Our customers heat one main room with wood and want to cook on the same fire. We need a freestanding wood burning stove with an oven, for houses with an ordinary chimney.

1. Volume is 2,000 a year. It is a premium product with a traditional, moulded look; long life and appearance come before lowest cost.
2. It releases about 7 kW at a chimney draught of 12 Pa, and the user can turn it down to a quarter of that or less.
3. It connects at the top to an upright 130 mm flue pipe.
4. It burns 350 mm logs laid across behind the front glass, up to 8 kg at a time.
5. The fire can be seen from the front and from both sides. The front glass stays clear in normal burning.
6. The oven is at least 330 mm wide, 300 mm deep and 140 mm high inside, carries a 5 kg dish, and lets the cook see the food. Smoke never reaches the food.
7. With doors shut, everything fits within 750 mm wide, 620 mm deep and 1,150 mm high, handles and controls included.
8. Mass is at most 145 kg, for our two-man delivery teams.
9. Doors open at least 90 degrees and latch with one hand, at 60 N or less.
10. Air settings stay where they are left and move with 30 N or less, in a glove.
11. Ash can be cleared from the fire and taken away with the fire door shut and the fire alight, without a rush of air into it. The stove holds at least 4 litres of ash.
12. Embers that drop within 40 mm of the front, across the whole fire opening, land on the stove and not on the floor.
13. The owner can renew the parts that carry the fire through the fire door, without tools.

## Design

**1. Turn the brief into areas and loads**
- The flue pipe has π/4 × 130² = 133 cm². No gas passage may be smaller.
- Air enters at √(2 × 12 / 1.2) = 4.5 m/s. With 15.7 cm² of inlets and a flow factor of 0.6, that is 4.2 l/s, or 18 kg/h. It burns about 1.9 kg of wood an hour, which releases about 8 kW.
- The loads are 80 N of logs, 50 N in the oven, a 150 N pot on top and rough hands on the handles. Heat is the harder load: I expect the body to reach about 350 °C.

**2. Put the oven over the fire**
Side by side, the limits of the brief add up to 390 mm for the fire (350 mm logs and room to lay them), 330 for the oven, 44 for one gas way (133 cm² over 300 mm of depth) and 15 for three walls. That is 779 mm against 750, before any control. Stacked, the stove takes 165 mm of legs, 507 of firebox, 295 of oven and 65 of top and collar: 1,032 mm.

**3. Lead smoke round a closed oven**
- A baffle over the fire sends the flame forward. It rises past the baffle's front edge and meets a 4.8 mm steel guard, 46 mm below the oven's floor. Without the guard, flame would play on 1.2 mm sheet.
- The gas divides, with about 200 cm² on each side of the guard, climbs beside and behind the box and joins above it.
- A bypass flap would heat the oven separately from the room. It would also be a moving part in soot, so I leave it out; fuel and air set the oven's heat.
- The narrowest place is the collar: a 132 mm bore less three lugs that the pipe stands on, 134 cm².

**4. Bolt the body from cast plates**
- Welded steel of the same 5 mm would be 9% heavier than grey iron (7.85 against 7.2 g/cm³). Every moulding, hinge lug and boss would be an extra piece. A cast side wall brings its eight screw lugs and its cornice with it.
- A 490 mm plate grows 490 × 11e-6 × 330 = 1.8 mm, and its neighbours grow by other amounts. So the M6 body screws float 1 mm each way in 8 mm holes, and stove cement fills the laps. The top seals on rope.

**5. Three airs, two controls**
- Primary air: twelve 10 mm holes low in the fire door, 9.4 cm². A strip with the same holes moves half a pitch, 10.75 mm, to shut them. A shelf on the door reaches under a bar across the front and leaves a gap of about 2 mm, so most of this air goes up through the bed.
- Airwash: a slot above the door, 3.1 cm² when open. A cover inside spreads the air and turns it down over the glass.
- Secondary air: eleven 6 mm holes under the baffle, 3.1 cm², fed through a warm duct behind the rear liner. It has no control, so the fire still gets 3.1 / 15.7 = 20% with both slides shut.
- 10 N springs press the slides on their seats. With friction of 0.5 on two faces, the primary slide needs about 10 N and the airwash, with two springs, about 20 N.

**6. Clear ash under a live fire**
- A ductile iron grate slides 30 mm under the rim of its well, pushed by a rod at the right side.
- With only a drawer below, pulling it would open a mouth of about 146 cm², nine times all the inlets. So a second rod moves a slotted shutter over five slots in the base. Shut, it laps each slot by 5 to 8 mm.
- Both rods are tempered 42CrMo4, 6 mm thick, because a knock on the knob would bend a soft one.
- Surround, grate, fuel guard and baffle lie loose. The surround is 456 mm wide and leaves through the 406 mm opening tilted about 35 degrees.

**7. Doors that pull themselves tight**
- A 10 mm glass fibre rope in each door is squeezed 2.5 mm on a ridge of the front.
- A hook on the lever draws in behind a roller in the front's corner. Past a low crest, the rope holds the latch shut.
- The levers are ductile iron, since a handle gets knocked. The grips are beech.
- Each door lifts off two hidden pins.

**8. Glass that the iron cannot load**
The four panes are 4 mm glass ceramic on soft tape, held by 17 padded clips with room at the edges. Below the oven pane that room is 3 mm: a window sill 2 mm lower would leave 1 mm, which a rough casting could use up.

**9. Processes at 2,000 a year**
- *Body plates, doors, legs and fire irons:* green sand casting. It asks for draft, even walls and bosses for threads.
- *Levers and grate:* the same, in ductile iron.
- *Oven box, drawer, housing, slides, shutter and guard:* laser and press brake, with holes clear of bends. The oven box is welded and enamelled.
- *Clips:* 34,000 a year, the one sheet part that earns a stamping die. All panes share one flat shape.
- *Bushes, rollers, rods and grips:* from bar or turned.
- *Bought:* panes, ropes, gaskets, knobs, grooved pins, screws and washers.

**10. Order of assembly**
1. Fix the legs, drawer catch and drawer housing under the base.
2. Glaze the sides and stand them on the base. Add the front with its airwash parts.
3. Lay in the shutter, grate, rods, fuel guard, surround and baffle. Close the back, with its liner.
4. Add the belt between the tiers, the oven guard, upper walls, top, collar and sweeping lid.
5. Slide the welded oven box in from the front, on its gasket.
6. Hang the glazed doors, fit the levers and push in the drawer.

**11. Check against the brief**
1. Volume: the processes suit it. Cost: not costed. Long life: not shown; it needs an endurance burn.
2. Output: to be tested; about 8 kW in the fire by sum, and 1.6 kW with both slides shut if the seams are tight. The flue takes about a fifth, which leaves some 6.4 kW for the room; if the test bears that out, the air holes must grow.
3. Flue: met; the bore is 132 mm at its foot and 133.8 at its mouth.
4. Logs: met; the opening is 406 mm wide, and 8 kg, under 20 litres of solid wood, has about 42 litres of room. 80 N at mid-span of the surround gives 80 × 432 / 4 = 8,640 Nmm, about 10 MPa beside the well; grey iron bears several times that even at 600 °C.
5. View: met, with glass on three sides. Clear glass: to be tested.
6. Oven: size met, 367 × 336 × 157 mm. View of the food: met, through a window of 362 × 138 mm. A 50 N dish gives 50 × 370 / 4 = 4,600 Nmm, about 76 MPa in a 250 mm strip of the floor: under the 140 MPa at which DC01 may yield cold. Hot, it yields sooner, so its strength isn't shown, and the thin floor may sag a few millimetres. Both must be worked out at oven heat and tested; if the floor gives, it needs pressed ribs. The box is closed to the gas. Threads right through the front could leak smoke, so its four screws sit in bosses 15 mm deep, with 3 mm of iron behind the holes. Its seams are to be tested. It has no rack and no thermometer.
7. Size: met, about 658 × 552 × 1,032 mm, measured over rod knobs, legs and grips.
8. Mass: **missed**. The estimate is 149 kg, 4 over. The walls are already 5 mm, and I keep the iron in the laps and ledges that seal the stove. So the loose baffle, surround, fuel guard and grate must travel in a box of their own; the baffle alone weighs 456 × 262 × 5 mm × 7.2 g/cm³ = 4.3 kg. Before release, the buyer must accept 145 kg as the limit for the heaviest lift.
9. Doors: they open 101 degrees, met. Latching is to be tested: I expect about 35 N with graphite paste, but about 60 N dry, with nothing in hand. So the doors need a softer rope, or less squeeze than 2.5 mm.
10. Air controls: met cold by sum, 10 and 20 N. Hot, it isn't shown: the springs are stainless 304, which slackens above about 250 °C. They must be made of a nickel alloy such as Inconel X-750. Whether the springs keep their force in the heat is to be tested.
11. Ash: met; the pan holds 258 × 356 × 52 mm = 4.8 litres, and the shutter covers every slot. Its leak when hot is to be tested.
12. Embers: met; to the crest of its rim, the ash lip reaches 96 mm out at the middle and about 50 at the opening's corners.
13. Renewal: met by sum, since the tilted surround takes about 380 mm of the 406; to be tried on the first castings.

One more weak spot remains. An open door stops against its own hinge lugs, so it must not be flung: that could snap a lug and drop a hot door on someone's feet. Before release, each door needs a stay that catches it between 90 and 101 degrees; the model doesn't have these stays yet. Their links and anchors have to be worked out: they must pull well out from the pins, and fold clear of rope and glass.

design.py (build123d, millimetres) builds the pieces and their assembly, and ends with product, the parts list, where each made piece names the folder of its shop programs. Its other words: bodies: what moves as one, the first standing still; joins: how the copies of a body hold; joints: a tree, each at 0 in the pose drawn; after: joints that move first; holds_by: the pair that keeps a setting, or hand, or load; stops: copies that meet at the end of a range; springs: their two ends; order: each copy with the way it comes from, and how far; show: about six seconds of the product at work; comes_out: pulls right out; bends: pressed aside as the other moves; carries: the load of its use; yearly: how many are made in a year; spec: the ratings, loads, sizes and flows of such a product. Part 1 of 2:

FILE: design.py
"""Cast iron wood stove with an oven above the firebox.
Plates are drawn where they stand in the stove; backs and left sides are drawn half a turn round."""
from collections import namedtuple
from math import atan2, cos, degrees, hypot, radians, sin, sqrt, tan

from build123d import *


# Body. A tier stands "out" beyond the plan; all mouldings follow the plan.
HALF_W, CORNER_R = 251, 22
HALF_D, JOINT_Y = 200, 168  # depth, and the joints of the sides
WALL, PLATE, DRAFT, RETURN_DRAFT, ROOT_R = 5, 6, 1.5, 2, 2
SLOPE = tan(radians(DRAFT))
CORNICE, PLINTH, PLINTH_H, REBATE, EDGE_R = 14, 11, 21, 4, 2.5
BASE_Z, BELT_Z, TOP_Z, TOP_H, TOP_OUT = 165, 672, 967, 25, 24
FLOOR_Z, HOB_Z = BASE_Z + PLATE, TOP_Z + TOP_H
Arch = namedtuple("Arch", "half sill crown corner_r crown_r")
Tier = namedtuple("Tier", "out foot head tongue door_foot door_head latch window lugs")
FIRE = Tier(0, BASE_Z + PLINTH_H, BELT_Z, 0, 192, 617, 402, Arch(181, 264, 570, 105, 700), (330, 620))
OVEN = Tier(3, BELT_Z + PLINTH_H, TOP_Z, 11.5, 700, 918, 797, Arch(181, 730, 868, 100, 480), (735, 925))
SIDE_WINDOW, SIDE_PANEL = Arch(120, 320, 555, 70, 400), Arch(130, 705, 868, 80, 400)
SCREW_X, FOOT_LUG_Y, HEAD_LUG_Y, LUG_W, LUG_T, LUG_END = 231, 95, 125, 24, 9, 11  # inside lugs
LUG_HOLE = 8  # the M6 screws float 1 mm each way
SINK_D, SINK_HEAD = 14, 13.44  # countersink and head of ISO 10642 M6
BELT_LEDGE, RIB, SEAM_LAP, CEMENT = 18, 4.5, 8, 2  # laps of the seams, and the room for stove cement
LIP, LIP_D = Arch(210, HALF_D + PLINTH - 0.5, 296, 62, 1000), 18  # middle line and thickness of the ash lip's rim

# Legs, from the plan's corner: (height, bulge) and the edge of each wing (along, height, radius)
LEG_ROWS = [(-15, 39.5), (15, 39), (45, 37), (75, 32), (105, 24), (135, 13.5), (165, 9), (195, 9)]
LEG_EDGE = [(-74, 117, 14), (-21, 82, 100), (3, 0)]
LEG_R, LEG_BORDER, LEG_RELIEF = 31, 7, 1.5
LEG_PAD, LEG_PAD_EDGE, LEG_BOLT = 8, 58, 40  # along the diagonal

# Flue and sweeping lid
COLLAR_BORE, COLLAR_D, COLLAR_TOP = 132, 143, 1032  # socket for 130 mm stove pipe
COLLAR_Y, FLANGE_D, FLANGE_PCD, PIPE_STOP_R = 95, 180, 160, 58
FLANGE_Z = HOB_Z - PLATE
LID_Y, LID_D, LID_LAP = -102, 160, 9
LIFTER_L, LIFTER_W, LIFTER_DEPTH, BRIDGE_W = 62, 26, 18, 8

# Doors; depths are measured out from the face of the front
DOOR_HALF, DOOR_BACK, DOOR_GAP, DOOR_RIM = 231, 19, 5, 5.5
DOOR_FACE = DOOR_BACK + PLATE
BEAD_W, BEAD_H, SIDE_BEAD_H, SILL_FLAT, SILL_RISE = 24, 10, 5, 105, 14
ROPE, ROPE_X, ROPE_R, ROPE_SQUEEZE, SEAL_LIP, GROOVE_WALL = 10, 206, 20, 2.5, 6, 4.5
HINGE_X, HINGE_OUT, HINGE_W, HINGE_H, DOOR_LIFT = -224, 10, 15, 20, 21
KNUCKLE_H, KNUCKLE_GAP, KNUCKLE_BORE = 26, 1.5, 6.3
PIN_D, PIN_L, WASHER_D, WASHER_T = 6, 40, 12, 1.6  # ISO 8745 grooved pin in a drilled hole, ISO 7089 washer
DOOR_OPEN, LATCH_OPEN = 101, 28  # the door's edge meets the hinge lugs; the hook meets a lug of the door
GLASS, GLASS_LAP, GASKET, GASKET_SQUEEZE, PAD = 4, 6, 3, 0.8, 1
SEAL = GASKET - GASKET_SQUEEZE
CLIP_W, CLIP_REACH, CLIP_R, CLIP_BOSS = 12, 14, 2, SEAL + GLASS + PAD

# Latches
PIVOT_OUT, BOSS_R, BOSS_L = 29, 13, 19
KEEPER_IN, KEEPER_UP, KEEPER_X, KEEPER_END = 10, 13, 212, 246
KEEPER_D, KEEPER_L, ROLLER_D, ROLLER_BORE, ROLLER_L = 4, 32, 10, 4.1, 11.5  # ISO 8745 grooved pin with a roller
LEVER_STOPS, STOP_OUT, TOP_STOP_H = (-14, 9), 8, 10  # faces of the lugs on the door's edge, above the latch's axis, and their sizes
POCKET_W, POCKET_DOWN, POCKET_UP, POCKET_DEPTH = 12.5, 22, 30, 25.5
LEVER_T, EYE_R, HOOK_T, HANG, SPLAY = 8, 11, 6.5, 30, 6
CUP_D, CUP_FROM, CUP_TO = 24, 22, 47
GRIP_L, GRIP_BELLY, GRIP_WAIST, GRIP_BEAD, BEAD_L = 88, 31, 20, 27, 12
GRIP_BORE, GRIP_RECESS_D, GRIP_RECESS = 6.5, 10.5, 7
BUSH_D, BUSH_BORE, BUSH_FLANGE_D, BUSH_FLANGE = 8, 6.2, 16, 1.5  # spacer sleeves; their screws are tightened to 5 Nm only
WAVE_T, WAVE_GAP = 0.5, 0.7  # DIN 137 A washer, 1.6 high when free; it presses with about 110 N and is drawn flat
LOCK_T = 0.6  # DIN 6798 lock washer, drawn without its teeth
SEAT_X = DOOR_HALF - (PIVOT_OUT - WASHER_D / 2 - DOOR_BACK) * SLOPE
LEVER_X = SEAT_X + WASHER_T + LEVER_T / 2

# Sheet
LEAF, THIN, MID, THICK, GUARD_T = 0.76, 1.21, 1.9, 3.04, 4.76
BEND_R = {LEAF: 3.2, THIN: 1.2, MID: 1.9, THICK: 2.5, GUARD_T: 4.76}

# Air controls
AIR_Z, AIR_D, AIR_FIRST, AIR_PITCH, AIR_COUNT = 222, 10, 35, 21.5, 6
AIR_HOLES = [s * (AIR_FIRST + i * AIR_PITCH) for s in (-1, 1) for i in range(AIR_COUNT)]
AIR_STROKE, CHANNEL_L, CHANNEL_W, CHANNEL_DEPTH = AIR_PITCH / 2, 308, 19, 2
AIR_PAD = LEVER_T + CHANNEL_DEPTH - PLATE  # the door is as thick here as a lever
STRIP_L, STRIP_W, BALL_D, BALL_SEAT = 322, 16, 25, 10
WASH_Z, WASH_L, WASH_W, TAB_X, TAB_W, TAB_OUT = 634.5, 72, 8, -19, 32, 24
WASH_PAD, WASH_SCREW_X, WASH_STRIP_W, WASH_STROKE, WASH_LAP, TAB_NECK, TAB_TENON = 14, 95, 32, 42, 2, 22, 18
COVER_HALF, COVER_FOOT, COVER_HEAD, COVER_IN, COVER_SCREW_X, COVER_LIP = 190, 588, 660, 33, 168, 38
SPRING_WIRE, SPRING_D, SPRING_COILS, SPRING_FREE, SPRING_L = 1, 13, 2.5, 12, 7  # presses a slide with 10 N
SPRING_STACK, SHOULDER_D, SHOULDER_L = WASHER_T + SPRING_L, 10.5, SPRING_L - 0.5  # a push lifts a slide by 0.5 at most
SECONDARY_D = 6  # eleven open holes, a fifth of the air

# Fire chamber
PLAY = 3  # loose irons have room to grow
IRON_HALF, LEDGE_X, RIB_HALF = 228, 216, 150  # pushed to one side, surround and baffle tilt and come out by the door
BED_Z, BED_FRONT, BED_BACK, BED_RIM, WING_X, WING_H = 250, -184, 175, 10, 124, 7
SILL_Z, SILL_OUT = 238.5, 5  # the bar across the door's opening
WELL_Y, WELL_L, WELL_W, WELL_FLARE = 35, 164, 190, 13
GRATE_Z, GRATE_T, GRATE_STROKE, GRATE_PITCH = 226, 9, 30, 22
GRATE_LAP, WELL_Z = 6, GRATE_Z + GRATE_T + 2.5  # the grate runs under the well's rim
GRATE_L, GRATE_W = WELL_L + GRATE_STROKE + 2 * GRATE_LAP, WELL_W + 2 * GRATE_LAP
POST_X, POST_SEAT, POST_END, POST_Y, POST_T = 45, 85, 95, 107, 10  # the grate's posts, from the well's middle
SCALLOPS, SCALLOP_W, SCALLOP_Z, SCALLOP_H = 7, 54, 280, 15
FENCE_Y, FENCE_T, FENCE_HALF, FENCE_LUG_X = -190.5, 8, 212, 195
LINER_HALF, LINER_FOOT, LINER_Y, LINER_SCREW_X, LINER_SCREW_Z = 164, 276, 182, 100, 440
BAFFLE_Z, BAFFLE_FRONT, BAFFLE_BACK = 592, -70, HALF_D - WALL - PLAY
ROD_D, ROD_L, ROD_X, ROD_THREAD, KNOB_THREAD = 6, 205, 146, 22, 13
KNOB_X = ROD_X + ROD_L - KNOB_THREAD  # the knob is screwed home on the rod's end
GRATE_ROD, SHUTTER_ROD = (-48, 234), (150, 238)  # y, z
LINK_X, LINK_W, LINK_EDGE, TONGUE_W, TONGUE_L = 161, 34, 10, 14, 14  # where both rods screw in
SHUTTER_LEFT, SHUTTER_HALF, SHUTTER_STROKE, UPRIGHT_W, GUIDE_X = -135, 98, 28, 90, 115
ASH_SLOT_W, ASH_SLOT_L, ASH_SLOTS = 20, 180, 5

# Oven and ash drawer
OVEN_HALF, OVEN_FOOT, OVEN_HEAD, OVEN_BACK, OVEN_PLAY = 185, 729, 889, 132, 1.5
OVEN_SCREW_X, OVEN_SCREW_Z, SHIELD_HALF, SHIELD_TAB_Y = 194, (770, 855), 172, 100
HOUSING_HALF, HOUSING_Z, HOUSING_BACK, HOUSING_FLANGE, PAN_PLAY = 134, 92, 165, 24, 4
HOUSING_SCREW_X, HOUSING_SCREW_Y = 146, (-140, 152)
DRAWER_Y, DRAWER_HALF, DRAWER_FOOT, DRAWER_HEAD, DRAWER_TRAVEL = -203, 142, 86, 157.5, 370
MOUTH_Y, PAN_BACK, PAN_HEAD = DRAWER_Y + SEAL, 155, 146.5
CATCH_X, CATCH_W, CATCH_Z, CATCH_ROOT, CATCH_NOSE, CATCH_SCREW_Y = SHUTTER_STROKE, 24, 157, 100, 4, (76, 90)  # between two ash slots
CATCH_PRELOAD = 4  # degrees; it presses with 14 N
PULL_HALF, PULL_OUT, PULL_Z, PULL_W, PULL_SCREW_X, PULL_SCREW_Z = 43, 30, 118, 22, 53, 131

X, Y, Z = Vector(1, 0, 0), Vector(0, 1, 0), Vector(0, 0, 1)
HALF_TURN = Rot(0, 0, 180)
ON_BASE = (Align.CENTER, Align.CENTER, Align.MIN)


# ---------------------------------------------------------------- features

def outline(*corners):
    """A face through corners (x, y) or (x, y, radius)."""
    face = Face(Wire.make_polygon([c[:2] for c in corners]))
    for x, y, r in (c for c in corners if len(c) == 3):
        face = face.fillet_2d(r, [face.vertices().sort_by_distance((x, y))[0]])
    return face


def panel(x0, x1, y0, y1, r=0):
    return outline(*[(x, y, r)[:3 if r else 2] for x, y in ((x0, y0), (x1, y0), (x1, y1), (x0, y1))])


def plan(out):
    return panel(-HALF_W - out, HALF_W + out, -HALF_D - out, HALF_D + out, CORNER_R + out)


def shoulder(a):
    """Centre of the right corner of a three-centre arch."""
    x = a.half - a.corner_r
    return Vector(x, a.crown - a.crown_r + sqrt((a.crown_r - a.corner_r) ** 2 - x ** 2))


def arch(a, foot, grow=0):
    """The arch's line, from its right foot to its left."""
    c = shoulder(a)
    spring = c + X * (a.corner_r + grow)
    blend = c + (c - Vector(0, a.crown - a.crown_r)).normalized() * (a.corner_r + grow)
    right = [Edge.make_line((spring.X, foot), spring), Edge.make_tangent_arc(spring, Y, blend)]
    crown = Edge.make_three_point_arc(blend, (0, a.crown + grow), (-blend.X, blend.Y))
    return Wire([*right, crown, *[e.mirror(Plane.YZ) for e in right[::-1]]])


def arched(a, grow=0):
    return Face(arch(a, a.sill - grow, grow).close())


def moulding(path, section):
    """A section (outward, up) run anticlockwise along a level path."""
    way = path % 0
    return Solid.sweep(Plane(path @ 0, x_dir=way.cross(Z), z_dir=-way) * section, path)


def bead(a, foot, height):
    """The half-round bead that frames an arch, on z = 0."""
    x0, x1 = 2, 2 + BEAD_W
    top = Edge.make_three_point_arc((x0, 0), ((x0 + x1) / 2, height), (x1, 0))
    return moulding(arch(a, foot), Face(Wire([top, *Wire.make_polygon([(x1, 0), (x1, -3), (x0, -3), (x0, 0)], close=False).edges()])))


def taper(face, plane, depth, angle=DRAFT):
    """An extrusion that narrows away from its plane; with a negative angle it widens."""
    way = plane.z_dir * (1 if depth > 0 else -1)
    solid = Solid.extrude(face, way * abs(depth))
    walls = [f for f in solid.faces() if abs(f.normal_at().dot(way)) < 0.5]
    return solid.draft(walls, Plane(plane.origin, z_dir=way), angle)


def drafted(part, *depths, angle=DRAFT, mode=Mode.ADD, root=0):
    """Extrudes the last sketch to each depth, with draft; root is the fillet where it meets the face it stands on."""
    faces, planes = part.pending_faces, part.pending_face_planes
    part.pending_faces, part.pending_face_planes = [], []
    solids = add([taper(f, plane, d, angle) for f, plane in zip(faces, planes) for d in depths], mode=mode)
    if root:
        floor = part.faces().filter_by(planes[0]).filter_by(lambda f: abs(planes[0].to_local_coords(f.center()).Z) < 1e-4).edges()
        fillet([e for e in floor if any(f.distance_to(e.position_at(0.5)) < 1e-4 for f in faces)], root)
    return solids


def flat(t):
    """What a bend takes off an outside size of sheet t."""
    return BEND_R[t] + t


def flange(corner, out, up, width, height, t, wider=0):
    """A square bend and its leg. corner: the middle of its outside edge; out: the way the sheet ran; up: the way it folds."""
    k, at = flat(t), Plane(corner, x_dir=out, z_dir=up).location
    bend = Solid.revolve(Plane.YZ.offset(-k) * panel(-width / 2, width / 2, 0, t), 90, Axis((-k, 0, k), -Y))
    leg = Solid.make_box(t, width + 2 * wider, height - k, Plane((-t, -width / 2 - wider, k)))
    add([at * bend, at * leg])


Bore = namedtuple("Bore", "at d depth tap thread sink", defaults=(0, 0, 0))
TAP_DRILL = {5: 4.2, 6: 5, 8: 6.8}


def spot(origin, out):
    """The place of a screw or hole; its z points out of the work."""
    return Plane(origin, z_dir=out).location


def tapped(at, size, thread, under=0):
    return Bore(at * Pos(0, 0, -under), TAP_DRILL[size], thread + size / 3, size, thread)


def drill(holes):
    tools = []
    for h in holes:
        r, mouth = h.d / 2, (h.tap or h.d) / 2
        top = [(h.sink / 2 + 1, 1), (mouth, mouth - h.sink / 2)] if h.sink else [(mouth, 1)]
        step = [(mouth, -h.thread), (r, -h.thread)] if h.tap else []
        section = outline((0, 1), *top, *step, (r, -h.depth), (0, -h.depth - 0.3 * h.d))
        tools.append(h.at * Solid.revolve(Plane.XZ * section, 360, Axis.Z))
    if tools:
        add(tools, mode=Mode.SUBTRACT)


# ---------------------------------------------------------------- places

def front(t, out=0):
    return Plane.XZ.offset(HALF_D + t.out + out)


def inside(t):
    return HALF_W + t.out - WALL


def joints(t, *edges):
    """The lugs of the right side: origin on its edge, x away from the wall, z toward the screw's head."""
    spots = {"foot": [(s * FOOT_LUG_Y, t.foot, Z) for s in (-1, 1)], "head": [(s * HEAD_LUG_Y, t.head, -Z) for s in (-1, 1)],
             "front": [(-JOINT_Y, z, Y) for z in t.lugs], "back": [(JOINT_Y, z, -Y) for z in t.lugs]}
    return [Plane((inside(t), y, z), x_dir=-X, z_dir=way) for edge in edges or spots for y, z, way in spots[edge]]


def lug_screws(t, edge, sides=(1, -1)):
    """Each stands square to the drafted face that its head bears on."""
    reach = inside(t) - SCREW_X
    heads = [(j.origin + j.z_dir * (LUG_T - reach * SLOPE), j.z_dir) for j in joints(t, edge)]
    return [spot((s * SCREW_X, p.Y, p.Z), way - X * s * SLOPE) for s in sides for p, way in heads]


def lug_threads(t, edge):
    return [tapped(at, 6, 14, LUG_T - 2 * (inside(t) - SCREW_X) * SLOPE) for at in lug_screws(t, edge)]


def seat(joint):
    """The drafted face of a lug, which its boss matches."""
    return Plane(joint.location * Rot(0, -DRAFT, 0))


def bosses(t, edge, height, back=8):
    made = []
    for j in joints(t, edge):
        root = j.offset(-height)
        block = taper(root * panel(-back, inside(t) - SCREW_X + LUG_END + 1, -LUG_W / 2 - 1, LUG_W / 2 + 1, 5), root, height + 3)
        made.append(block.split(seat(j), Keep.BOTTOM))
    return made + [b.mirror(Plane.YZ) for b in made]


def clip_spots(a, side_z, bottom=False):
    """Clip screws round a window: (across, height, direction to the glass)."""
    c, r = shoulder(a), a.corner_r + CLIP_REACH
    right = [(a.half + CLIP_REACH, side_z, 180), (c.X + r * cos(radians(50)), c.Y + r * sin(radians(50)), 230)]
    return right + [(-x, z, 180 - turn) for x, z, turn in right] + [(0, a.sill - CLIP_REACH, 90)] * bottom


def clips(plane, spots):
    return [plane.location * Pos(x, z, -CLIP_BOSS) * Rot(0, 0, turn) * Rot(180, 0, 0) for x, z, turn in spots]


def hinges(t):
    """Top of each hinge lug of the front, at its root."""
    return [t.door_foot + 4 + HINGE_H, t.door_head - KNUCKLE_H - 2]


def hinge(t, z):
    """The underside of a hinge's washer."""
    return Pos(HINGE_X, -HALF_D - t.out - HINGE_OUT, z - (HINGE_OUT + 1 - WASHER_D / 2) * SLOPE)


def pivot(t, x):
    """On the latch's axis: z to the right, x down the handle."""
    return Plane((x, -HALF_D - t.out - PIVOT_OUT, t.latch), x_dir=(0, -sin(radians(HANG)), -cos(radians(HANG))), z_dir=X).location


def keeper(t, x):
    return spot((x, KEEPER_IN - HALF_D - t.out, t.latch + KEEPER_UP), X)


def rope_line(t, grow):
    inset = DOOR_RIM + ROPE / 2 - grow
    return panel(-ROPE_X - grow, ROPE_X + grow, t.door_foot + inset, t.door_head - inset, ROPE_R + grow)


def oven_mouth(grow):
    return panel(-OVEN_HALF - grow, OVEN_HALF + grow, OVEN_FOOT - grow, OVEN_HEAD + grow, BEND_R[THIN])


SIDE_PLANE = Plane.YZ.offset(inside(FIRE))
SIDE_CLIPS = clip_spots(SIDE_WINDOW, 365)
DOOR_CLIPS = {FIRE: clip_spots(FIRE.window, 340, bottom=True), OVEN: clip_spots(OVEN.window, 745)}
LEGS = [Pos(sx * HALF_W, sy * HALF_D) * Rot(0, 0, degrees(atan2(sy, sx))) for sx in (-1, 1) for sy in (-1, 1)]
LEG_SCREW = spot((-LEG_BOLT, 0, BASE_Z - LEG_PAD), -Z)
HOUSING_SCREWS = [spot((s * HOUSING_SCREW_X, y, BASE_Z - THIN), -Z) for s in (-1, 1) for y in HOUSING_SCREW_Y]
COLLAR_SCREWS = [Pos(0, COLLAR_Y) * Rot(0, 0, a) * Pos(0, FLANGE_PCD / 2, HOB_Z) for a in (0, 120, 240)]
LINER_SCREWS = [spot((s * LINER_SCREW_X, HALF_D, LINER_SCREW_Z), Y) for s in (-1, 1)]
COVER_SCREWS = [spot((s * COVER_SCREW_X, COVER_IN + WALL - HALF_D, WASH_Z), Y) for s in (-1, 1)]
WASH_SEATS = [spot((s * WASH_SCREW_X, WASH_PAD - HALF_D, WASH_Z), Y) for s in (-1, 1)]
SHUTTER_SEATS = [spot((sx * GUIDE_X, WELL_Y + sy * (SHUTTER_HALF + BUSH_D / 2 + 0.5), FLOOR_Z), Z) for sx in (-1, 1) for sy in (-1, 1)]
OVEN_SEATS = [front(OVEN).location * Pos(s * OVEN_SCREW_X, z) for s in (-1, 1) for z in OVEN_SCREW_Z]
CATCH_SCREWS = [spot((CATCH_X, y, CATCH_Z - LEAF), -Z) for y in CATCH_SCREW_Y]
PULL_SCREWS = [spot((s * PULL_SCREW_X, DRAWER_Y - 2 * MID, PULL_SCREW_Z), -Y) for s in (-1, 1)]
AIR_SEAT = front(FIRE, DOOR_BACK - AIR_PAD).location * Pos(0, AIR_Z)
SPRING_SEATS = [AIR_SEAT * Pos(0, 0, LEVER_T)] + [at * Pos(0, 0, THICK) for at in WASH_SEATS]
LEVER_TILT = Pos(0, 0, 1.2) * Rot(0, -SPLAY, 0)  # from the latch's axis to the lever's parting


def rod(place, x):
    return spot((x, *place), X)


# ---------------------------------------------------------------- body castings

def leg_loft(grow, size=150):
    return Solid.make_loft([(Rot(0, 0, -45) * Pos(0, 0, z) * outline((-size, -size), (o + grow, -size), (o + grow, o + grow, LEG_R + grow), (-size, o + grow))).outer_wire()
                            for z, o in LEG_ROWS])


def leg_shape(inset=0):
    """The leg's outline, cut through from the front and from the side."""
    far, top = 90, BASE_Z + 2 * inset
    edge = outline((LEG_EDGE[0][0], top), *LEG_EDGE, (far, 0), (far, top)).outer_wire()
    face = Face(edge.offset_2d(-inset, Kind.INTERSECTION) if inset else edge)
    prism = Solid.extrude(Plane.XZ.offset(far + 5) * face, Y * 2 * (far + 5))
    half = (Rot(0, 0, -45) * prism).split(Plane.XZ, Keep.BOTTOM).split(Plane.YZ.offset(-LEG_PAD_EDGE - inset))
    return half + half.mirror(Plane.XZ)


def leg_solid():
    return leg_loft(0) + (leg_loft(LEG_RELIEF, 140) - leg_shape(LEG_BORDER))


def leg_hollow():
    return leg_loft(-PLATE, 160).split(Plane.XY.offset(BASE_Z - LEG_PAD), Keep.BOTTOM)


LEG_HOLES = [Bore(LEG_SCREW, 9, LEG_PAD + 1)]


def make_leg(holes=LEG_HOLES):
    with BuildPart() as p:
        add(leg_solid())
        add(leg_shape(), mode=Mode.INTERSECT)
        add(leg_hollow(), mode=Mode.SUBTRACT)
        drill(holes)
    return p.part

def plinth(t):
    """The band and cove in whose rebate a tier's walls stand."""
    o, z = t.out, t.foot
    return moulding(plan_line(), outline((o - WALL - 3.5, z - PLINTH_H), (o + PLINTH, z - PLINTH_H, EDGE_R), (o + PLINTH - 0.4, z - 6, 3), (o + 5.2, z - 4, 4),
                                         (o + 4.6, z + REBATE, 1.5), (o + 1, z + REBATE), (o + 0.8, z), (o - WALL - 2.5, z)))


def plan_line():
    corners = [(0, -HALF_D), (HALF_W, -HALF_D), (HALF_W, HALF_D), (-HALF_W, HALF_D), (-HALF_W, -HALF_D)]
    line = Wire.make_polygon(corners)
    return line.fillet_2d(CORNER_R, [v for v in line.vertices() if v.X])

def ash_slots():
    return [panel(x - ASH_SLOT_W / 2, x + ASH_SLOT_W / 2, WELL_Y - ASH_SLOT_L / 2, WELL_Y + ASH_SLOT_L / 2, 6)
            for x in [(2 * i + 1 - ASH_SLOTS) * SHUTTER_STROKE for i in range(ASH_SLOTS)]]


BASE_HOLES = lug_threads(FIRE, "foot") + [tapped(leg * LEG_SCREW, 8, 22, LEG_PAD) for leg in LEGS] + [tapped(at, 6, 21, THIN) for at in HOUSING_SCREWS]
BASE_HOLES += [tapped(at, 6, 11) for at in SHUTTER_SEATS] + [tapped(at, 5, 8.5, LEAF) for at in CATCH_SCREWS]


def make_base(holes=BASE_HOLES):
    with BuildPart() as p:
        add(plinth(FIRE))
        with BuildSketch(Plane.XY.offset(BASE_Z)):  # floor, and the ash lip with its rim
            add(plan(0))
            add(arched(LIP._replace(sill=HALF_D)).rotate(Axis.Z, 180))
        extrude(amount=PLATE)
        add(HALF_TURN * Pos(0, 0, BASE_Z + PLATE / 2) * moulding(arch(LIP, LIP.sill), Face(Wire.make_circle(LIP_D / 2))))
        with BuildSketch(Plane.XY.offset(BASE_Z + PLATE / 2)):
            add(ash_slots())
        drafted(p, PLATE, -PLATE, angle=-DRAFT, mode=Mode.SUBTRACT)
        with BuildSketch(*[Plane(at).offset(-PLATE) for at in SHUTTER_SEATS]):  # bosses for the shutter's guides
            Circle(8)
        drafted(p, -3)
        with BuildSketch(Plane.XY.offset(FLOOR_Z)):  # bosses for the legs and the drawer housing
            with Locations(*[tuple((leg * LEG_SCREW).position)[:2] for leg in LEGS]):
                Circle(11)
            with Locations(*[tuple(at.position)[:2] for at in HOUSING_SCREWS]):
                Circle(9)
        drafted(p, 12, root=ROOT_R)
        with BuildSketch(*[Plane(leg).offset(BASE_Z) for leg in LEGS]):  # ribs that locate the legs
            add(panel(-LEG_PAD_EDGE - 7, -LEG_PAD_EDGE - 1, -30, 30, 2))
        drafted(p, -PLATE)
        for y, foot in ((MOUTH_Y, PAN_HEAD + 1.5), (HOUSING_BACK - THIN - 0.5 - PLATE, BASE_Z - PLATE)):
            with BuildSketch(Plane.XY.offset(BASE_Z)):  # ribs that the drawer's gasket and the housing's back lap
                add(panel(2 - HOUSING_HALF, HOUSING_HALF - 2, y, y + PLATE, 1))
            drafted(p, foot - BASE_Z)
        with BuildSketch(Plane.XY.offset(BASE_Z)):  # pad of the drawer's catch
            add(panel(CATCH_X - 8, CATCH_X + 8, CATCH_SCREW_Y[0] - 7, CATCH_ROOT - 1, 3))
        drafted(p, CATCH_Z - BASE_Z)
        with BuildSketch(Plane((0, WELL_Y, FLOOR_Z))):  # four posts carry the grate, and stop it and the shutter
            with GridLocations(POST_X + POST_END, 2 * POST_Y, 2, 2):
                RectangleRounded(POST_END - POST_X, POST_T, 2.5)
        drafted(p, GRATE_Z + GRATE_T - 1 - FLOOR_Z)
        with BuildSketch(Plane((0, WELL_Y, GRATE_Z))):
            Rectangle(2 * POST_SEAT, 2 * (POST_Y + POST_T))
        drafted(p, GRATE_T, angle=-DRAFT, mode=Mode.SUBTRACT)
        add(bosses(FIRE, "foot", FIRE.foot - FLOOR_Z))
        drill(holes)
    return p.part


BELT_HOLES = lug_threads(FIRE, "head") + lug_threads(OVEN, "foot")


def make_belt(holes=BELT_HOLES):
    with BuildPart() as p:
        add(plinth(OVEN))
        with BuildSketch(Plane.XY.offset(BELT_Z)):  # ledge for the oven guard, with four stops
            add(plan(0))
            add(plan(-BELT_LEDGE), mode=Mode.SUBTRACT)
        extrude(amount=PLATE)
        with BuildSketch(Plane.XY.offset(BELT_Z + PLATE)):
            with GridLocations(2 * (SHIELD_HALF + 6), 2 * (HALF_D - 9), 2, 2):
                RectangleRounded(8, 14, 2)
        drafted(p, PLATE)
        with BuildSketch(Plane.XY.offset(BELT_Z + PLATE / 2)):  # one boss for a lug of each tier
            add(panel(SCREW_X - LUG_END - 1, HALF_W + 2, FOOT_LUG_Y - LUG_W / 2, HEAD_LUG_Y + LUG_W / 2))
        boss = drafted(p, PLINTH_H, -PLATE, mode=Mode.PRIVATE).solids()
        boss = (boss[0] + boss[1:]).split(seat(joints(FIRE, "head")[0]), Keep.BOTTOM).split(seat(joints(OVEN, "foot")[0]), Keep.BOTTOM)
        add([turn * b for turn in (Pos(), HALF_TURN) for b in (boss, boss.mirror(Plane.XZ))])
        add(moulding(plan_line(), outline((0, BELT_Z - 1), (9, BELT_Z - 1), (8, BELT_Z + PLATE / 2), (1, BELT_Z + PLATE / 2))), mode=Mode.SUBTRACT)  # cement groove
        drill(holes)
    return p.part


TOP_ROPE = OVEN.out - WALL / 2  # its middle, over the walls' tongue
TOP_HOLES = lug_threads(OVEN, "head") + [tapped(at, 6, 14, PLATE + SEAL) for at in COLLAR_SCREWS]


def make_top(holes=TOP_HOLES):
    under, o0, o1 = HOB_Z - PLATE, TOP_ROPE - ROPE / 2, TOP_ROPE + ROPE / 2
    lip = under - ROPE + ROPE_SQUEEZE
    channel = [(o0 - WALL, under), (o0 - WALL + 0.2, lip), (o0 - 0.2, lip), (o0, under), (o1, under), (o1 + 0.2, lip), (TOP_OUT - 8, lip, 3)]  # for the rope
    with BuildPart() as p:
        add(moulding(plan_line(), outline((TOP_OUT - 7.5, TOP_Z), (TOP_OUT + 0.5, TOP_Z), (TOP_OUT - 1, HOB_Z, 16), (o0 - WALL, HOB_Z), *channel)))
        with BuildSketch(Plane.XY.offset(under)):
            add(plan(o0 - 1))
        extrude(amount=PLATE)
        add(bosses(OVEN, "head", under - TOP_Z + 1, back=-3.5))
        for y, recess, hole, seat_z, thick in ((COLLAR_Y, FLANGE_D + 3, COLLAR_BORE, FLANGE_Z - SEAL, 11), (LID_Y, LID_D + 3, LID_D - 2 * LID_LAP, under, PLATE)):
            with BuildSketch(Plane.XY.offset(under).shift_origin((0, y, under))):  # rebates of collar and lid
                Circle(recess / 2 + PLATE)
            drafted(p, seat_z - thick - under)
            with BuildSketch(Plane((0, y, seat_z))):
                Circle(recess / 2)
            drafted(p, TOP_H, angle=-DRAFT, mode=Mode.SUBTRACT)
            with BuildSketch(Plane((0, y, seat_z))):
                Circle(hole / 2)
            drafted(p, -TOP_H, angle=-DRAFT, mode=Mode.SUBTRACT)
        drill(holes)
    return p.part


COLLAR_HOLES = [Bore(at, 6.6, PLATE + 1, sink=SINK_D) for at in COLLAR_SCREWS]


def make_collar(holes=COLLAR_HOLES):
    with BuildPart() as p:
        for d, top in ((FLANGE_D, HOB_Z), (COLLAR_D, COLLAR_TOP)):
            with BuildSketch(Plane((0, COLLAR_Y, FLANGE_Z))):
                Circle(d / 2)
                Circle(COLLAR_BORE / 2, mode=Mode.SUBTRACT)
            drafted(p, top - FLANGE_Z, angle=1.1)
        fillet(p.edges().group_by(Axis.Z)[-1], 1.5)
        fillet(p.faces().filter_by(Plane.XY).sort_by(Axis.Z)[1].inner_wires().edges(), ROOT_R)
        with BuildSketch(Plane((0, COLLAR_Y, FLANGE_Z))):  # three lugs that the pipe stands on
            with PolarLocations(PIPE_STOP_R, 3, 30):
                RectangleRounded(COLLAR_BORE / 2 + 3 - PIPE_STOP_R, 12, 2, align=(Align.MIN, Align.CENTER))
        drafted(p, PLATE)
        drill(holes)
    return p.part


def make_lid():
    with BuildPart() as p:
        with BuildSketch(Plane.XY.offset(PLATE)):
            Circle(LID_D / 2)
        drafted(p, -PLATE)
        with BuildSketch():
            Circle(LID_D / 2 - LID_LAP - 3)
            Circle(LID_D / 2 - LID_LAP - 3 - WALL, mode=Mode.SUBTRACT)
        drafted(p, -PLATE, root=ROOT_R)
        with BuildSketch():  # a pocket with a bridge, for a finger or a poker
            SlotOverall(LIFTER_L + 2 * WALL, LIFTER_W + 2 * WALL)
        drafted(p, PLATE - LIFTER_DEPTH - WALL, root=ROOT_R)
        with BuildSketch(Plane.XY.offset(PLATE)):
            SlotOverall(LIFTER_L, LIFTER_W)
        drafted(p, -LIFTER_DEPTH, mode=Mode.SUBTRACT)
        with BuildSketch(Plane.XY.offset(PLATE)):
            Rectangle(BRIDGE_W, LIFTER_W + WALL)
        drafted(p, -WALL)
    return p.part


def wall_section(t):
    """A wall with its cove and cornice; its ends are trimmed with draft afterwards. A tongue on it presses the top's rope."""
    o, top = t.out, t.head + t.tongue
    head = [(o + CORNICE, t.head - CORNICE * SLOPE, EDGE_R), (o, t.head), (o, top)] if t.tongue else [(o + CORNICE, t.head, EDGE_R)]
    return outline((o - WALL, t.foot), (o, t.foot), (o, t.head - 15, 10), (o + CORNICE, t.head - 12, EDGE_R), *head, (o - WALL, top))


def return_line(past=0):
    """The plan of a front or back, whose round corners return to the sides with draft."""
    lean = tan(radians(RETURN_DRAFT))
    end, corner = HALF_W + past * lean, HALF_W - (HALF_D - JOINT_Y) * lean
    line = Wire.make_polygon([(-end, past - JOINT_Y), (-corner, -HALF_D), (corner, -HALF_D), (end, past - JOINT_Y)], close=False)
    return line.fillet_2d(CORNER_R, line.vertices().group_by(Axis.Y)[0])


def end_wall(t, blocks=()):
    """What fronts and backs share: wall, corners, cornice, bosses and the laps of the seams."""
    with BuildPart() as p:
        add(moulding(return_line(5), wall_section(t)))
        with BuildSketch(Plane.XZ.offset(JOINT_Y)):
            add(panel(-2 * HALF_W, 2 * HALF_W, t.foot, t.head + t.tongue))
        drafted(p, 60, angle=1.1, mode=Mode.INTERSECT)
        room = Solid.extrude(plan(t.out - 2.5), Z * t.head)
        add([(b & room).solid() for b in (*bosses(t, "front", HALF_D + t.out - WALL - JOINT_Y + 1, back=4), *blocks)])
        spans = list(zip([t.foot + 1] + [z + LUG_W / 2 + 2 for z in t.lugs], [z - LUG_W / 2 - REBATE - 2 for z in t.lugs] + [t.head - 1]))
        for edge, depth in ((inside(t) + 1, RIB), (inside(t) - CEMENT, -SEAM_LAP)):  # between its lugs, each side is bedded in cement on a lap
            with BuildSketch(Plane.XZ.offset(JOINT_Y)):
                add([panel(inside(t) - CEMENT - RIB, edge, *span) for span in spans])
                mirror(about=Plane.YZ)
            drafted(p, depth)
    return p.part


def bed_ledge(z):
    """The front's lies under the surround's edge and the back's over it; with the sides' ledges they close the ash pit."""
    root = front(FIRE, 1 - WALL)
    return taper(root * panel(-HALF_W, HALF_W, z, z + PLATE), root, JOINT_Y + WALL - 1 - HALF_D)


def front_holes(t):
    pins = [Bore(hinge(t, z) * spot(-Z * HINGE_H, -Z), PIN_D, HINGE_H + 3) for z in hinges(t)]
    pins += [Bore(keeper(t, KEEPER_END + 4), KEEPER_D, KEEPER_END + 5 - KEEPER_X)]
    if t is OVEN:
        return lug_threads(t, "front") + pins + [tapped(at, 5, 9) for at in OVEN_SEATS]
    return lug_threads(t, "front") + pins + [tapped(at, 6, 8.5) for at in WASH_SEATS] + [tapped(at, 6, 13, WALL) for at in COVER_SCREWS]


def door_frame(t, *blocks):
    """A front with the latch's pocket, the hinge lugs and the lip that the rope seals on."""
    back = front(t, -WALL + 1)
    block = taper(back * panel(KEEPER_X, HALF_W + 5, t.latch - POCKET_DOWN - 7, t.latch + POCKET_UP + 7, 5), back, -POCKET_DEPTH - 1)
    with BuildPart() as p:
        add(end_wall(t, [block, *blocks]))
        with BuildSketch(front(t, -POCKET_DEPTH)):
            x0, x1, r = LEVER_X - POCKET_W / 2, LEVER_X + POCKET_W / 2, POCKET_W / 2 - 0.25
            add(outline((x0, t.latch - POCKET_DOWN), (x1, t.latch - POCKET_DOWN), (x1, t.latch + POCKET_UP, r), (x0, t.latch + POCKET_UP, r)))
        drafted(p, POCKET_DEPTH + 1, angle=-DRAFT, mode=Mode.SUBTRACT)
        for z in hinges(t):
            lug = taper(front(t, -1) * panel(HINGE_X - HINGE_W / 2, HINGE_X + HINGE_W / 2, z - HINGE_H, z), front(t, -1), HINGE_OUT + HINGE_W / 2 + 0.5)
            add(lug.fillet(6.5, lug.edges().filter_by(Axis.Z).group_by(Axis.Y)[0]))
        with BuildSketch(front(t)):
            add(rope_line(t, SEAL_LIP / 2))
            add(rope_line(t, -SEAL_LIP / 2), mode=Mode.SUBTRACT)
        drafted(p, DOOR_BACK - ROPE + ROPE_SQUEEZE)
    return p.part


def make_fire_front(holes=front_holes(FIRE)):
    with BuildPart() as p:
        add(door_frame(FIRE, bed_ledge(BED_Z - PLATE)))
        with BuildSketch(front(FIRE)):
            add(rope_line(FIRE, -SEAL_LIP / 2))
        drafted(p, -WALL, mode=Mode.SUBTRACT)
        with BuildSketch(front(FIRE, -WALL)):  # with the door's shelf, this bar sends the primary air under the grate
            add(panel(-ROPE_X, ROPE_X, SILL_Z, BED_Z))
        drafted(p, WALL + SILL_OUT)
        with BuildSketch(front(FIRE, -WALL)):  # pad of the airwash slide
            with Locations((0, WASH_Z)):
                RectangleRounded(2 * (WASH_SCREW_X + WASH_STROKE + 16), WASH_STRIP_W - 4, 5)
        drafted(p, WALL - WASH_PAD)
        with BuildSketch(front(FIRE, -WALL)):
            with Locations((-COVER_SCREW_X, WASH_Z), (COVER_SCREW_X, WASH_Z)):
                Circle(9)
        drafted(p, WALL - COVER_IN, root=ROOT_R)
        with BuildSketch(front(FIRE, -WALL / 2)):
            with Locations((0, WASH_Z)):
                SlotOverall(WASH_L, WASH_W)
        drafted(p, WALL, -WASH_PAD, angle=-DRAFT, mode=Mode.SUBTRACT)
        drill(holes)
    return p.part


def make_oven_front(holes=front_holes(OVEN)):
    with BuildPart() as p:
        add(door_frame(OVEN))
        with BuildSketch(front(OVEN, -WALL / 2)):
            add(oven_mouth(OVEN_PLAY))
        drafted(p, WALL, -WALL, angle=-DRAFT, mode=Mode.SUBTRACT)
        with BuildSketch(*[Plane(at).offset(-WALL) for at in OVEN_SEATS]):
            Circle(7)
        drafted(p, -10)  # the holes end inside, so no smoke passes the threads
        drill(holes)
    return p.part


FIRE_BACK_HOLES = lug_threads(FIRE, "front") + [Bore(HALF_TURN * at, 6.6, WALL + 1) for at in LINER_SCREWS]


def make_fire_back(holes=FIRE_BACK_HOLES):
    with BuildPart() as p:
        add(end_wall(FIRE, [bed_ledge(BED_Z + PLATE + 1)]))
        with BuildSketch(front(FIRE, -WALL / 2)):  # inlets of the secondary air
            with Locations((0, LINER_FOOT + 25)), GridLocations(60, 0, 5, 1):
                SlotOverall(30, 9)
        drafted(p, WALL, -WALL, angle=-DRAFT, mode=Mode.SUBTRACT)
        drill(holes)
    return p.part


OVEN_BACK_HOLES = lug_threads(OVEN, "front")


def make_oven_back(holes=OVEN_BACK_HOLES):
    with BuildPart() as p:
        add(end_wall(OVEN))
        drill(holes)
    return p.part


def side_wall(t, a, bead_foot):
    """What the sides share: wall, cornice, an arched bead and eight lugs."""
    with BuildPart() as p:
        with BuildSketch(Plane.XZ.shift_origin((HALF_W, 0, 0))):
            add(wall_section(t))
        extrude(amount=HALF_D, both=True)
        add(Plane.YZ.offset(HALF_W + t.out) * bead(a, bead_foot, SIDE_BEAD_H))
        with BuildSketch(Plane.YZ.offset(inside(t))):
            add(panel(-JOINT_Y, JOINT_Y, t.foot, t.head + t.tongue))
        drafted(p, 30, mode=Mode.INTERSECT)
        with BuildSketch(*[Plane(j.origin, x_dir=j.y_dir, z_dir=j.x_dir) for j in joints(t)]):
            Rectangle(LUG_W, LUG_T, align=(Align.CENTER, Align.MIN))
        drafted(p, inside(t) - SCREW_X + LUG_END)
    return p.part


def side_holes(t):
    return [Bore(at * spot(-Z * LUG_T, -Z), LUG_HOLE, LUG_T + 1) for edge in ("foot", "head", "front", "back") for at in lug_screws(t, edge, (1,))]


LEFT_SIDE_HOLES = side_holes(FIRE) + [tapped(at, 5, 8.2) for at in clips(SIDE_PLANE, SIDE_CLIPS)]
RIGHT_SIDE_HOLES = LEFT_SIDE_HOLES + [Bore(rod(place, HALF_W + SIDE_BEAD_H), ROD_D + 2, WALL + SIDE_BEAD_H + 1) for place in (GRATE_ROD, SHUTTER_ROD)]


def make_left_side(holes=LEFT_SIDE_HOLES):
    with BuildPart() as p:
        add(side_wall(FIRE, SIDE_WINDOW, SIDE_WINDOW.sill - 30))
        with BuildSketch(SIDE_PLANE):
            add(arched(SIDE_WINDOW))
        drafted(p, WALL + 1, angle=-DRAFT, mode=Mode.SUBTRACT)
        with BuildSketch(SIDE_PLANE):
            with Locations(*[s[:2] for s in SIDE_CLIPS]):
                Circle(CLIP_W / 2)
        drafted(p, -CLIP_BOSS)
        with BuildSketch(SIDE_PLANE):  # sill under the pane
            with Locations((0, SIDE_WINDOW.sill - CLIP_REACH + WALL / 2)):
                SlotOverall(2 * SIDE_WINDOW.half, PLATE)
        drafted(p, -CLIP_BOSS)
        with BuildSketch(SIDE_PLANE):  # ledges for surround and baffle
            with Locations(*[(0, z + (inside(FIRE) - IRON_HALF) * SLOPE) for z in (BED_Z, BAFFLE_Z)]):
                RectangleRounded(2 * (JOINT_Y - SEAM_LAP - 1), PLATE, 2, align=(Align.CENTER, Align.MAX))
        drafted(p, LEDGE_X - inside(FIRE), root=ROOT_R)
        drill(holes)
    return p.part


def make_right_side(holes=RIGHT_SIDE_HOLES):
    return make_left_side(holes)


def make_oven_side(holes=side_holes(OVEN)):
    with BuildPart() as p:
        add(side_wall(OVEN, SIDE_PANEL, SIDE_PANEL.sill))
        drill(holes)
    return p.part


# ---------------------------------------------------------------- doors and latches

def window(t):
    """The fire window's sill sweeps up at both ends."""
    a = t.window
    if t is OVEN:
        return arched(a)
    sweep_up = Edge.make_tangent_arc((SILL_FLAT, a.sill), X, (a.half, a.sill + SILL_RISE))
    return Face(Wire([*arch(a, a.sill + SILL_RISE).edges(), sweep_up, sweep_up.mirror(Plane.YZ), Edge.make_line((-SILL_FLAT, a.sill), (SILL_FLAT, a.sill))]))


def knuckle(t, z):
    """Underside of the door's knuckle, at its root."""
    return hinge(t, z).position.Z + WASHER_T - (DOOR_BACK - HINGE_OUT - WASHER_D / 2) * SLOPE

def door_holes(t):
    low, high = (hinge(t, z).position for z in hinges(t))
    holes = [Bore(spot(low + Z * WASHER_T, -Z), KNUCKLE_BORE, DOOR_LIFT), Bore(spot((high.X, high.Y, t.door_head), Z), KNUCKLE_BORE, KNUCKLE_H + 2),
             tapped(pivot(t, SEAT_X), 6, 9.8)]
    holes += [tapped(at, 5, 8.2) for at in clips(front(t, DOOR_BACK), DOOR_CLIPS[t])]
    return holes + [Bore(front(t, DOOR_FACE - CHANNEL_DEPTH).location * Pos(x, AIR_Z), AIR_D, LEVER_T + 1, sink=AIR_D + 2) for x in AIR_HOLES if t is FIRE]


def door(t):
    parting, edge = front(t, DOOR_BACK), panel(-DOOR_HALF, DOOR_HALF, t.door_foot, t.door_head, 3)
    low, high = (knuckle(t, z) for z in hinges(t))
    hinge_edge = -ROPE_X - ROPE / 2 - GROOVE_WALL
    notches = [panel(-HALF_W, hinge_edge, t.foot, low), panel(-HALF_W, hinge_edge, high - WASHER_T - HINGE_H - DOOR_LIFT, high)]
    with BuildPart() as relief:  # the bead, and the barrel that carries the latch
        add(front(t, DOOR_FACE) * bead(t.window, t.foot, BEAD_H))
        top = PIVOT_OUT + BOSS_R
        with BuildSketch(Plane((HALF_W, -HALF_D - t.out, t.latch), x_dir=-Y, z_dir=-X)):
            add(outline((DOOR_BACK + 2, -BOSS_R - 1), (top, -BOSS_R + 0.2, BOSS_R - 1.5), (top, BOSS_R - 0.2, BOSS_R - 1.5), (DOOR_BACK + 2, BOSS_R + 1)))
        barrel = extrude(amount=HALF_W, mode=Mode.PRIVATE)
        add(barrel.split(Plane((DOOR_HALF - BOSS_L, -HALF_D - t.out - DOOR_FACE, 0), z_dir=(1, 0.4, 0))))
        add(taper(parting * edge, parting, 30), mode=Mode.INTERSECT)
    with BuildPart() as p:
        with BuildSketch(parting):
            add(edge)
            add(window(t), mode=Mode.SUBTRACT)
        drafted(p, PLATE)
        fillet(p.faces().sort_by(Axis.Y)[0].edges(), 1.8)
        add(relief.part)
        with BuildSketch(parting):  # rope groove and clip bosses
            add(edge)
            add([rope_line(t, ROPE / 2), *notches], mode=Mode.SUBTRACT)
            add(rope_line(t, -ROPE / 2) - rope_line(t, -ROPE / 2 - GROOVE_WALL - 1))
            with Locations(*[s[:2] for s in DOOR_CLIPS[t]]):
                Circle(CLIP_W / 2 - 0.2)
        drafted(p, -CLIP_BOSS)
        with BuildSketch(parting):  # rim
            add(edge)
            add(panel(DOOR_RIM - DOOR_HALF, DOOR_HALF - DOOR_RIM, t.door_foot + DOOR_RIM - 0.5, t.door_head - DOOR_RIM + 0.5), mode=Mode.SUBTRACT)
            add(notches, mode=Mode.SUBTRACT)
        drafted(p, DOOR_GAP - DOOR_BACK)
        for span in ((low, low + KNUCKLE_H), (high, t.door_head - 1)):  # hinge knuckles
            block = taper(parting * panel(-DOOR_HALF, hinge_edge, *span), parting, KNUCKLE_GAP - DOOR_BACK)
            add(block.fillet(6.5, [block.faces().sort_by(Axis.Y)[-1].edges().sort_by(Axis.X)[0]]))
        with BuildSketch(parting):  # lugs that stop the lever while the door is open
            low, high = (t.latch + z for z in LEVER_STOPS)
            add([panel(DOOR_HALF - 3, DOOR_HALF + STOP_OUT, *span) for span in ((low - PLATE, low), (high, high + TOP_STOP_H))])
        drafted(p, -STOP_OUT)
    return p.part


def make_oven_door(holes=door_holes(OVEN)):
    with BuildPart() as p:
        add(door(OVEN))
        drill(holes)
    return p.part


def make_fire_door(holes=door_holes(FIRE)):
    parting, face = (front(FIRE, d).location * Pos(0, AIR_Z) for d in (DOOR_BACK, DOOR_FACE))
    with BuildPart() as p:
        add(door(FIRE))
        with BuildSketch(Plane(face)):  # the air channel, with a brow over it
            SlotOverall(CHANNEL_L, CHANNEL_W)
            SlotOverall(54, 40)
        drafted(p, -CHANNEL_DEPTH, angle=35, mode=Mode.SUBTRACT)
        end, z = CHANNEL_L / 2 - 2, CHANNEL_W / 2 + 4
        line = Wire.make_polygon([(end, z), (32, z), (0, z + 14), (-32, z), (-end, z)], close=False)
        brow = moulding(line.fillet_2d(36, line.vertices().sort_by(Axis.X)[1:-1]), outline((-3.5, -1), (3.5, -1), (3, 3.5, 2.8), (-3, 3.5, 2.8)))
        add(face * brow)
        with BuildSketch(Plane(parting)):  # seat of the slide
            Rectangle(STRIP_L + 3 * AIR_STROKE, STRIP_W + 5)
        drafted(p, -AIR_PAD)
        with BuildSketch(Plane(parting)):  # a shelf guides the slide and reaches under the front's bar
            with Locations((0, STRIP_W / 2 + 1 + PLATE / 2)):
                RectangleRounded(2 * ROPE_X - ROPE - 2, PLATE, 2)
        drafted(p, -DOOR_BACK)
        with BuildSketch(Plane(parting)):  # the slot's ends stop the bush
            with Locations((AIR_STROKE / 2, 0)):
                SlotOverall(AIR_STROKE + BUSH_D, BUSH_D + 2)
        drafted(p, PLATE, -AIR_PAD - 1, angle=-DRAFT, mode=Mode.SUBTRACT)
        drill(holes)
    return p.part


LEVER_HOLES = [Bore(LEVER_TILT.inverse() * Pos(0, 0, LEVER_T / 2), BUSH_D + 0.2, LEVER_T + 1), tapped(spot((CUP_TO, 0, 0), X), 6, 12)]


def make_lever(holes=LEVER_HOLES):
    """Drawn on its parting, x down the handle. The hook's ramp draws the door onto its rope; past the crest, the rope holds the roller in the throat."""
    reach, r = hypot(PIVOT_OUT + KEEPER_IN, KEEPER_UP), ROLLER_D / 2
    turn, seat_x = 90 + HANG + degrees(atan2(KEEPER_UP, PIVOT_OUT + KEEPER_IN)), reach + r
    hook = [(0, -EYE_R + 1), (seat_x + HOOK_T - 1, -13, 8), (seat_x + HOOK_T - 0.5, 12, 1.5), (seat_x + 1, 12, 1.5), (seat_x - 0.4, 6.5, 12),
            (seat_x + 0.7, -r, 3), (reach - 8, -r), (0, EYE_R - 1)]
    corners = [(v.X / cos(radians(SPLAY)), v.Y, *c[2:]) for c in hook for v in [Vector(c[:2]).rotate(Axis.Z, turn)]]
    with BuildPart() as p:
        with BuildSketch():
            add(outline(*corners))
            Circle(EYE_R)
            add(panel(0, CUP_FROM + 5, -7, 7))
        drafted(p, LEVER_T, -LEVER_T, angle=SPLAY + 0.5)
        with Locations(LEVER_TILT.inverse()):
            Box(200, 200, LEVER_T, mode=Mode.INTERSECT)
        with BuildSketch():
            add(outline((CUP_FROM - 3, 0), (CUP_FROM + 1, CUP_D / 2 - 0.5, 6), (CUP_TO - 0.25, CUP_D / 2, 1), (CUP_TO, 3.5), (CUP_TO, 0)))
        revolve(axis=Axis.X)
        drill(holes)
    return p.part


def grip_section():
    """Half section (radius, height): a belly between two beads."""
    bead_r, waist = GRIP_BEAD / 2, GRIP_WAIST / 2
    half = [(bead_r + 1.5, 0, 6), (bead_r - 0.5, BEAD_L - 1, 4), (waist - 0.5, BEAD_L + 1, 2)]
    return outline((GRIP_BORE / 2, 0), *half, (GRIP_BELLY / 2 + 2, GRIP_L / 2, 62), *[(x, GRIP_L - z, r) for x, z, r in half[::-1]], (GRIP_RECESS_D / 2, GRIP_L),
                   (GRIP_RECESS_D / 2, GRIP_L - GRIP_RECESS), (GRIP_BORE / 2, GRIP_L - GRIP_RECESS))


def make_grip():
    with BuildPart() as p:
        with BuildSketch(Plane.XZ):
            add(grip_section())
        revolve(axis=Axis.Z)
    return p.part


def make_bush(length=LEVER_T + WAVE_GAP, shoulder=0):
    with BuildPart() as p:
        Cylinder(BUSH_D / 2, length, align=ON_BASE)
        with Locations((0, 0, length)):
            Cylinder(BUSH_FLANGE_D / 2, BUSH_FLANGE, align=ON_BASE)
            if shoulder:
                Cylinder(SHOULDER_D / 2, shoulder, align=(Align.CENTER, Align.CENTER, Align.MAX))
        Hole(BUSH_BORE / 2)
    return p.part


def make_short_bush():
    return make_bush(THICK + WAVE_GAP)


def make_long_bush():
    return make_bush(LEVER_T + SPRING_STACK, SHOULDER_L)


def make_spring_bush():
    return make_bush(THICK + SPRING_STACK, SHOULDER_L)


def make_roller():
    return make_washer(ROLLER_BORE, ROLLER_D, ROLLER_L)


def make_spring():
    return make_washer(SPRING_D - 2 * SPRING_WIRE, SPRING_D, SPRING_L)


def make_clip():
    with BuildPart() as p:
        with BuildSketch():
            add(panel(-CLIP_W / 2, CLIP_REACH, -CLIP_W / 2, CLIP_W / 2, CLIP_R))
            Circle(2.75, mode=Mode.SUBTRACT)
        extrude(amount=THIN)
    return p.part


# ---------------------------------------------------------------- irons of the fire chamber

def well(grow):
    return panel(-WELL_L / 2 - grow, WELL_L / 2 + grow, WELL_Y - WELL_W / 2 - grow, WELL_Y + WELL_W / 2 + grow)


def loose_iron(z, thickness, y0, y1):
    """A plate that lies on the sides' ledges; two ribs under it keep it between them."""
    with BuildPart() as p:
        with BuildSketch(Plane.XY.offset(z)):
            add(panel(-IRON_HALF, IRON_HALF, y0, y1, 5))
        drafted(p, thickness)
        with BuildSketch(Plane.XY.offset(z)):
            add(panel(LEDGE_X - PLAY - WALL, LEDGE_X - PLAY, max(y0 + WALL, -RIB_HALF), RIB_HALF, 2))
            mirror(about=Plane.YZ)
        drafted(p, -WALL)
    return p.part


def make_surround():
    top = BED_Z + PLATE
    with BuildPart() as p:
        add(loose_iron(BED_Z, PLATE, BED_FRONT, BED_BACK))
        wing = loft([Pos(0, 0, top) * panel(WING_X, IRON_HALF - 2, BED_FRONT + 16, BED_BACK - 18),
                     Pos(0, 0, top + WING_H) * panel(IRON_HALF - 12, IRON_HALF - 3, BED_FRONT + 40, BED_BACK - 50)], ruled=True)
        mirror(wing, Plane.YZ)
        with BuildSketch(Plane.XY.offset(top)):  # a rim, in front of the back's ledge
            add(panel(5 - IRON_HALF, IRON_HALF - 5, JOINT_Y - PLAY - WALL, JOINT_Y - PLAY, 2))
        drafted(p, BED_RIM)
        with BuildSketch(Plane((0, BED_FRONT + 6.5, top))):  # lugs that keep the fuel guard upright
            with GridLocations(2 * FENCE_LUG_X, 0, 2, 1):
                RectangleRounded(8, 12, 2)
        drafted(p, 16)
        loft([Pos(0, 0, BED_Z) * well(WELL_FLARE + 2), Pos(0, 0, WELL_Z) * well(WALL)], ruled=True)
        loft([Pos(0, 0, z) * well(grow) for z, grow in ((WELL_Z, 0), (WELL_Z + PLATE, 0.5), (top, WELL_FLARE))], ruled=True, mode=Mode.SUBTRACT)
        with BuildSketch(Plane((0, WELL_Y + 15, BED_Z))):  # air slots beside the well, over the base's outer ash slots
            with GridLocations(2 * (ASH_SLOTS - 1) * SHUTTER_STROKE, 24, 2, 7):
                SlotOverall(18, 10)
        drafted(p, PLATE, angle=-5, mode=Mode.SUBTRACT)
        with BuildSketch(Plane((0, WELL_Y + 25, BED_Z + 4))):  # pockets in the wings; they lie beyond the ash pan, so their floor is closed
            with GridLocations(2 * 141, 68, 2, 3):
                RectangleRounded(11, 38, 3)
        drafted(p, PLATE, angle=-5, mode=Mode.SUBTRACT)
    return p.part


def make_grate():
    with BuildPart() as p:
        with BuildSketch(Plane((GRATE_STROKE / 2, WELL_Y, GRATE_Z))):
            RectangleRounded(GRATE_L, GRATE_W, 5)
            RectangleRounded(2 * POST_SEAT - GRATE_STROKE, 2 * POST_Y + POST_T, 2)  # its edges lie on the posts
            with GridLocations(GRATE_PITCH, WELL_W / 2 - 3, 7, 2):
                SlotOverall(WELL_W / 2 - 13, 9, rotation=90, mode=Mode.SUBTRACT)
        drafted(p, GRATE_T, angle=2)
        with BuildSketch(Plane((0, GRATE_ROD[0], GRATE_Z))):  # a tail with an eye for the connector
            add(panel(GRATE_L / 2, LINK_X + 10, -LINK_W / 2, LINK_W / 2, 5))
            with Locations((LINK_X - THICK / 2, 0)):
                RectangleRounded(WALL, TONGUE_W + 4, 1, mode=Mode.SUBTRACT)
        drafted(p, -8, angle=2)
    return p.part


FENCE_FOOT = BED_Z - (FENCE_Y + HALF_D - WALL + 1) * SLOPE
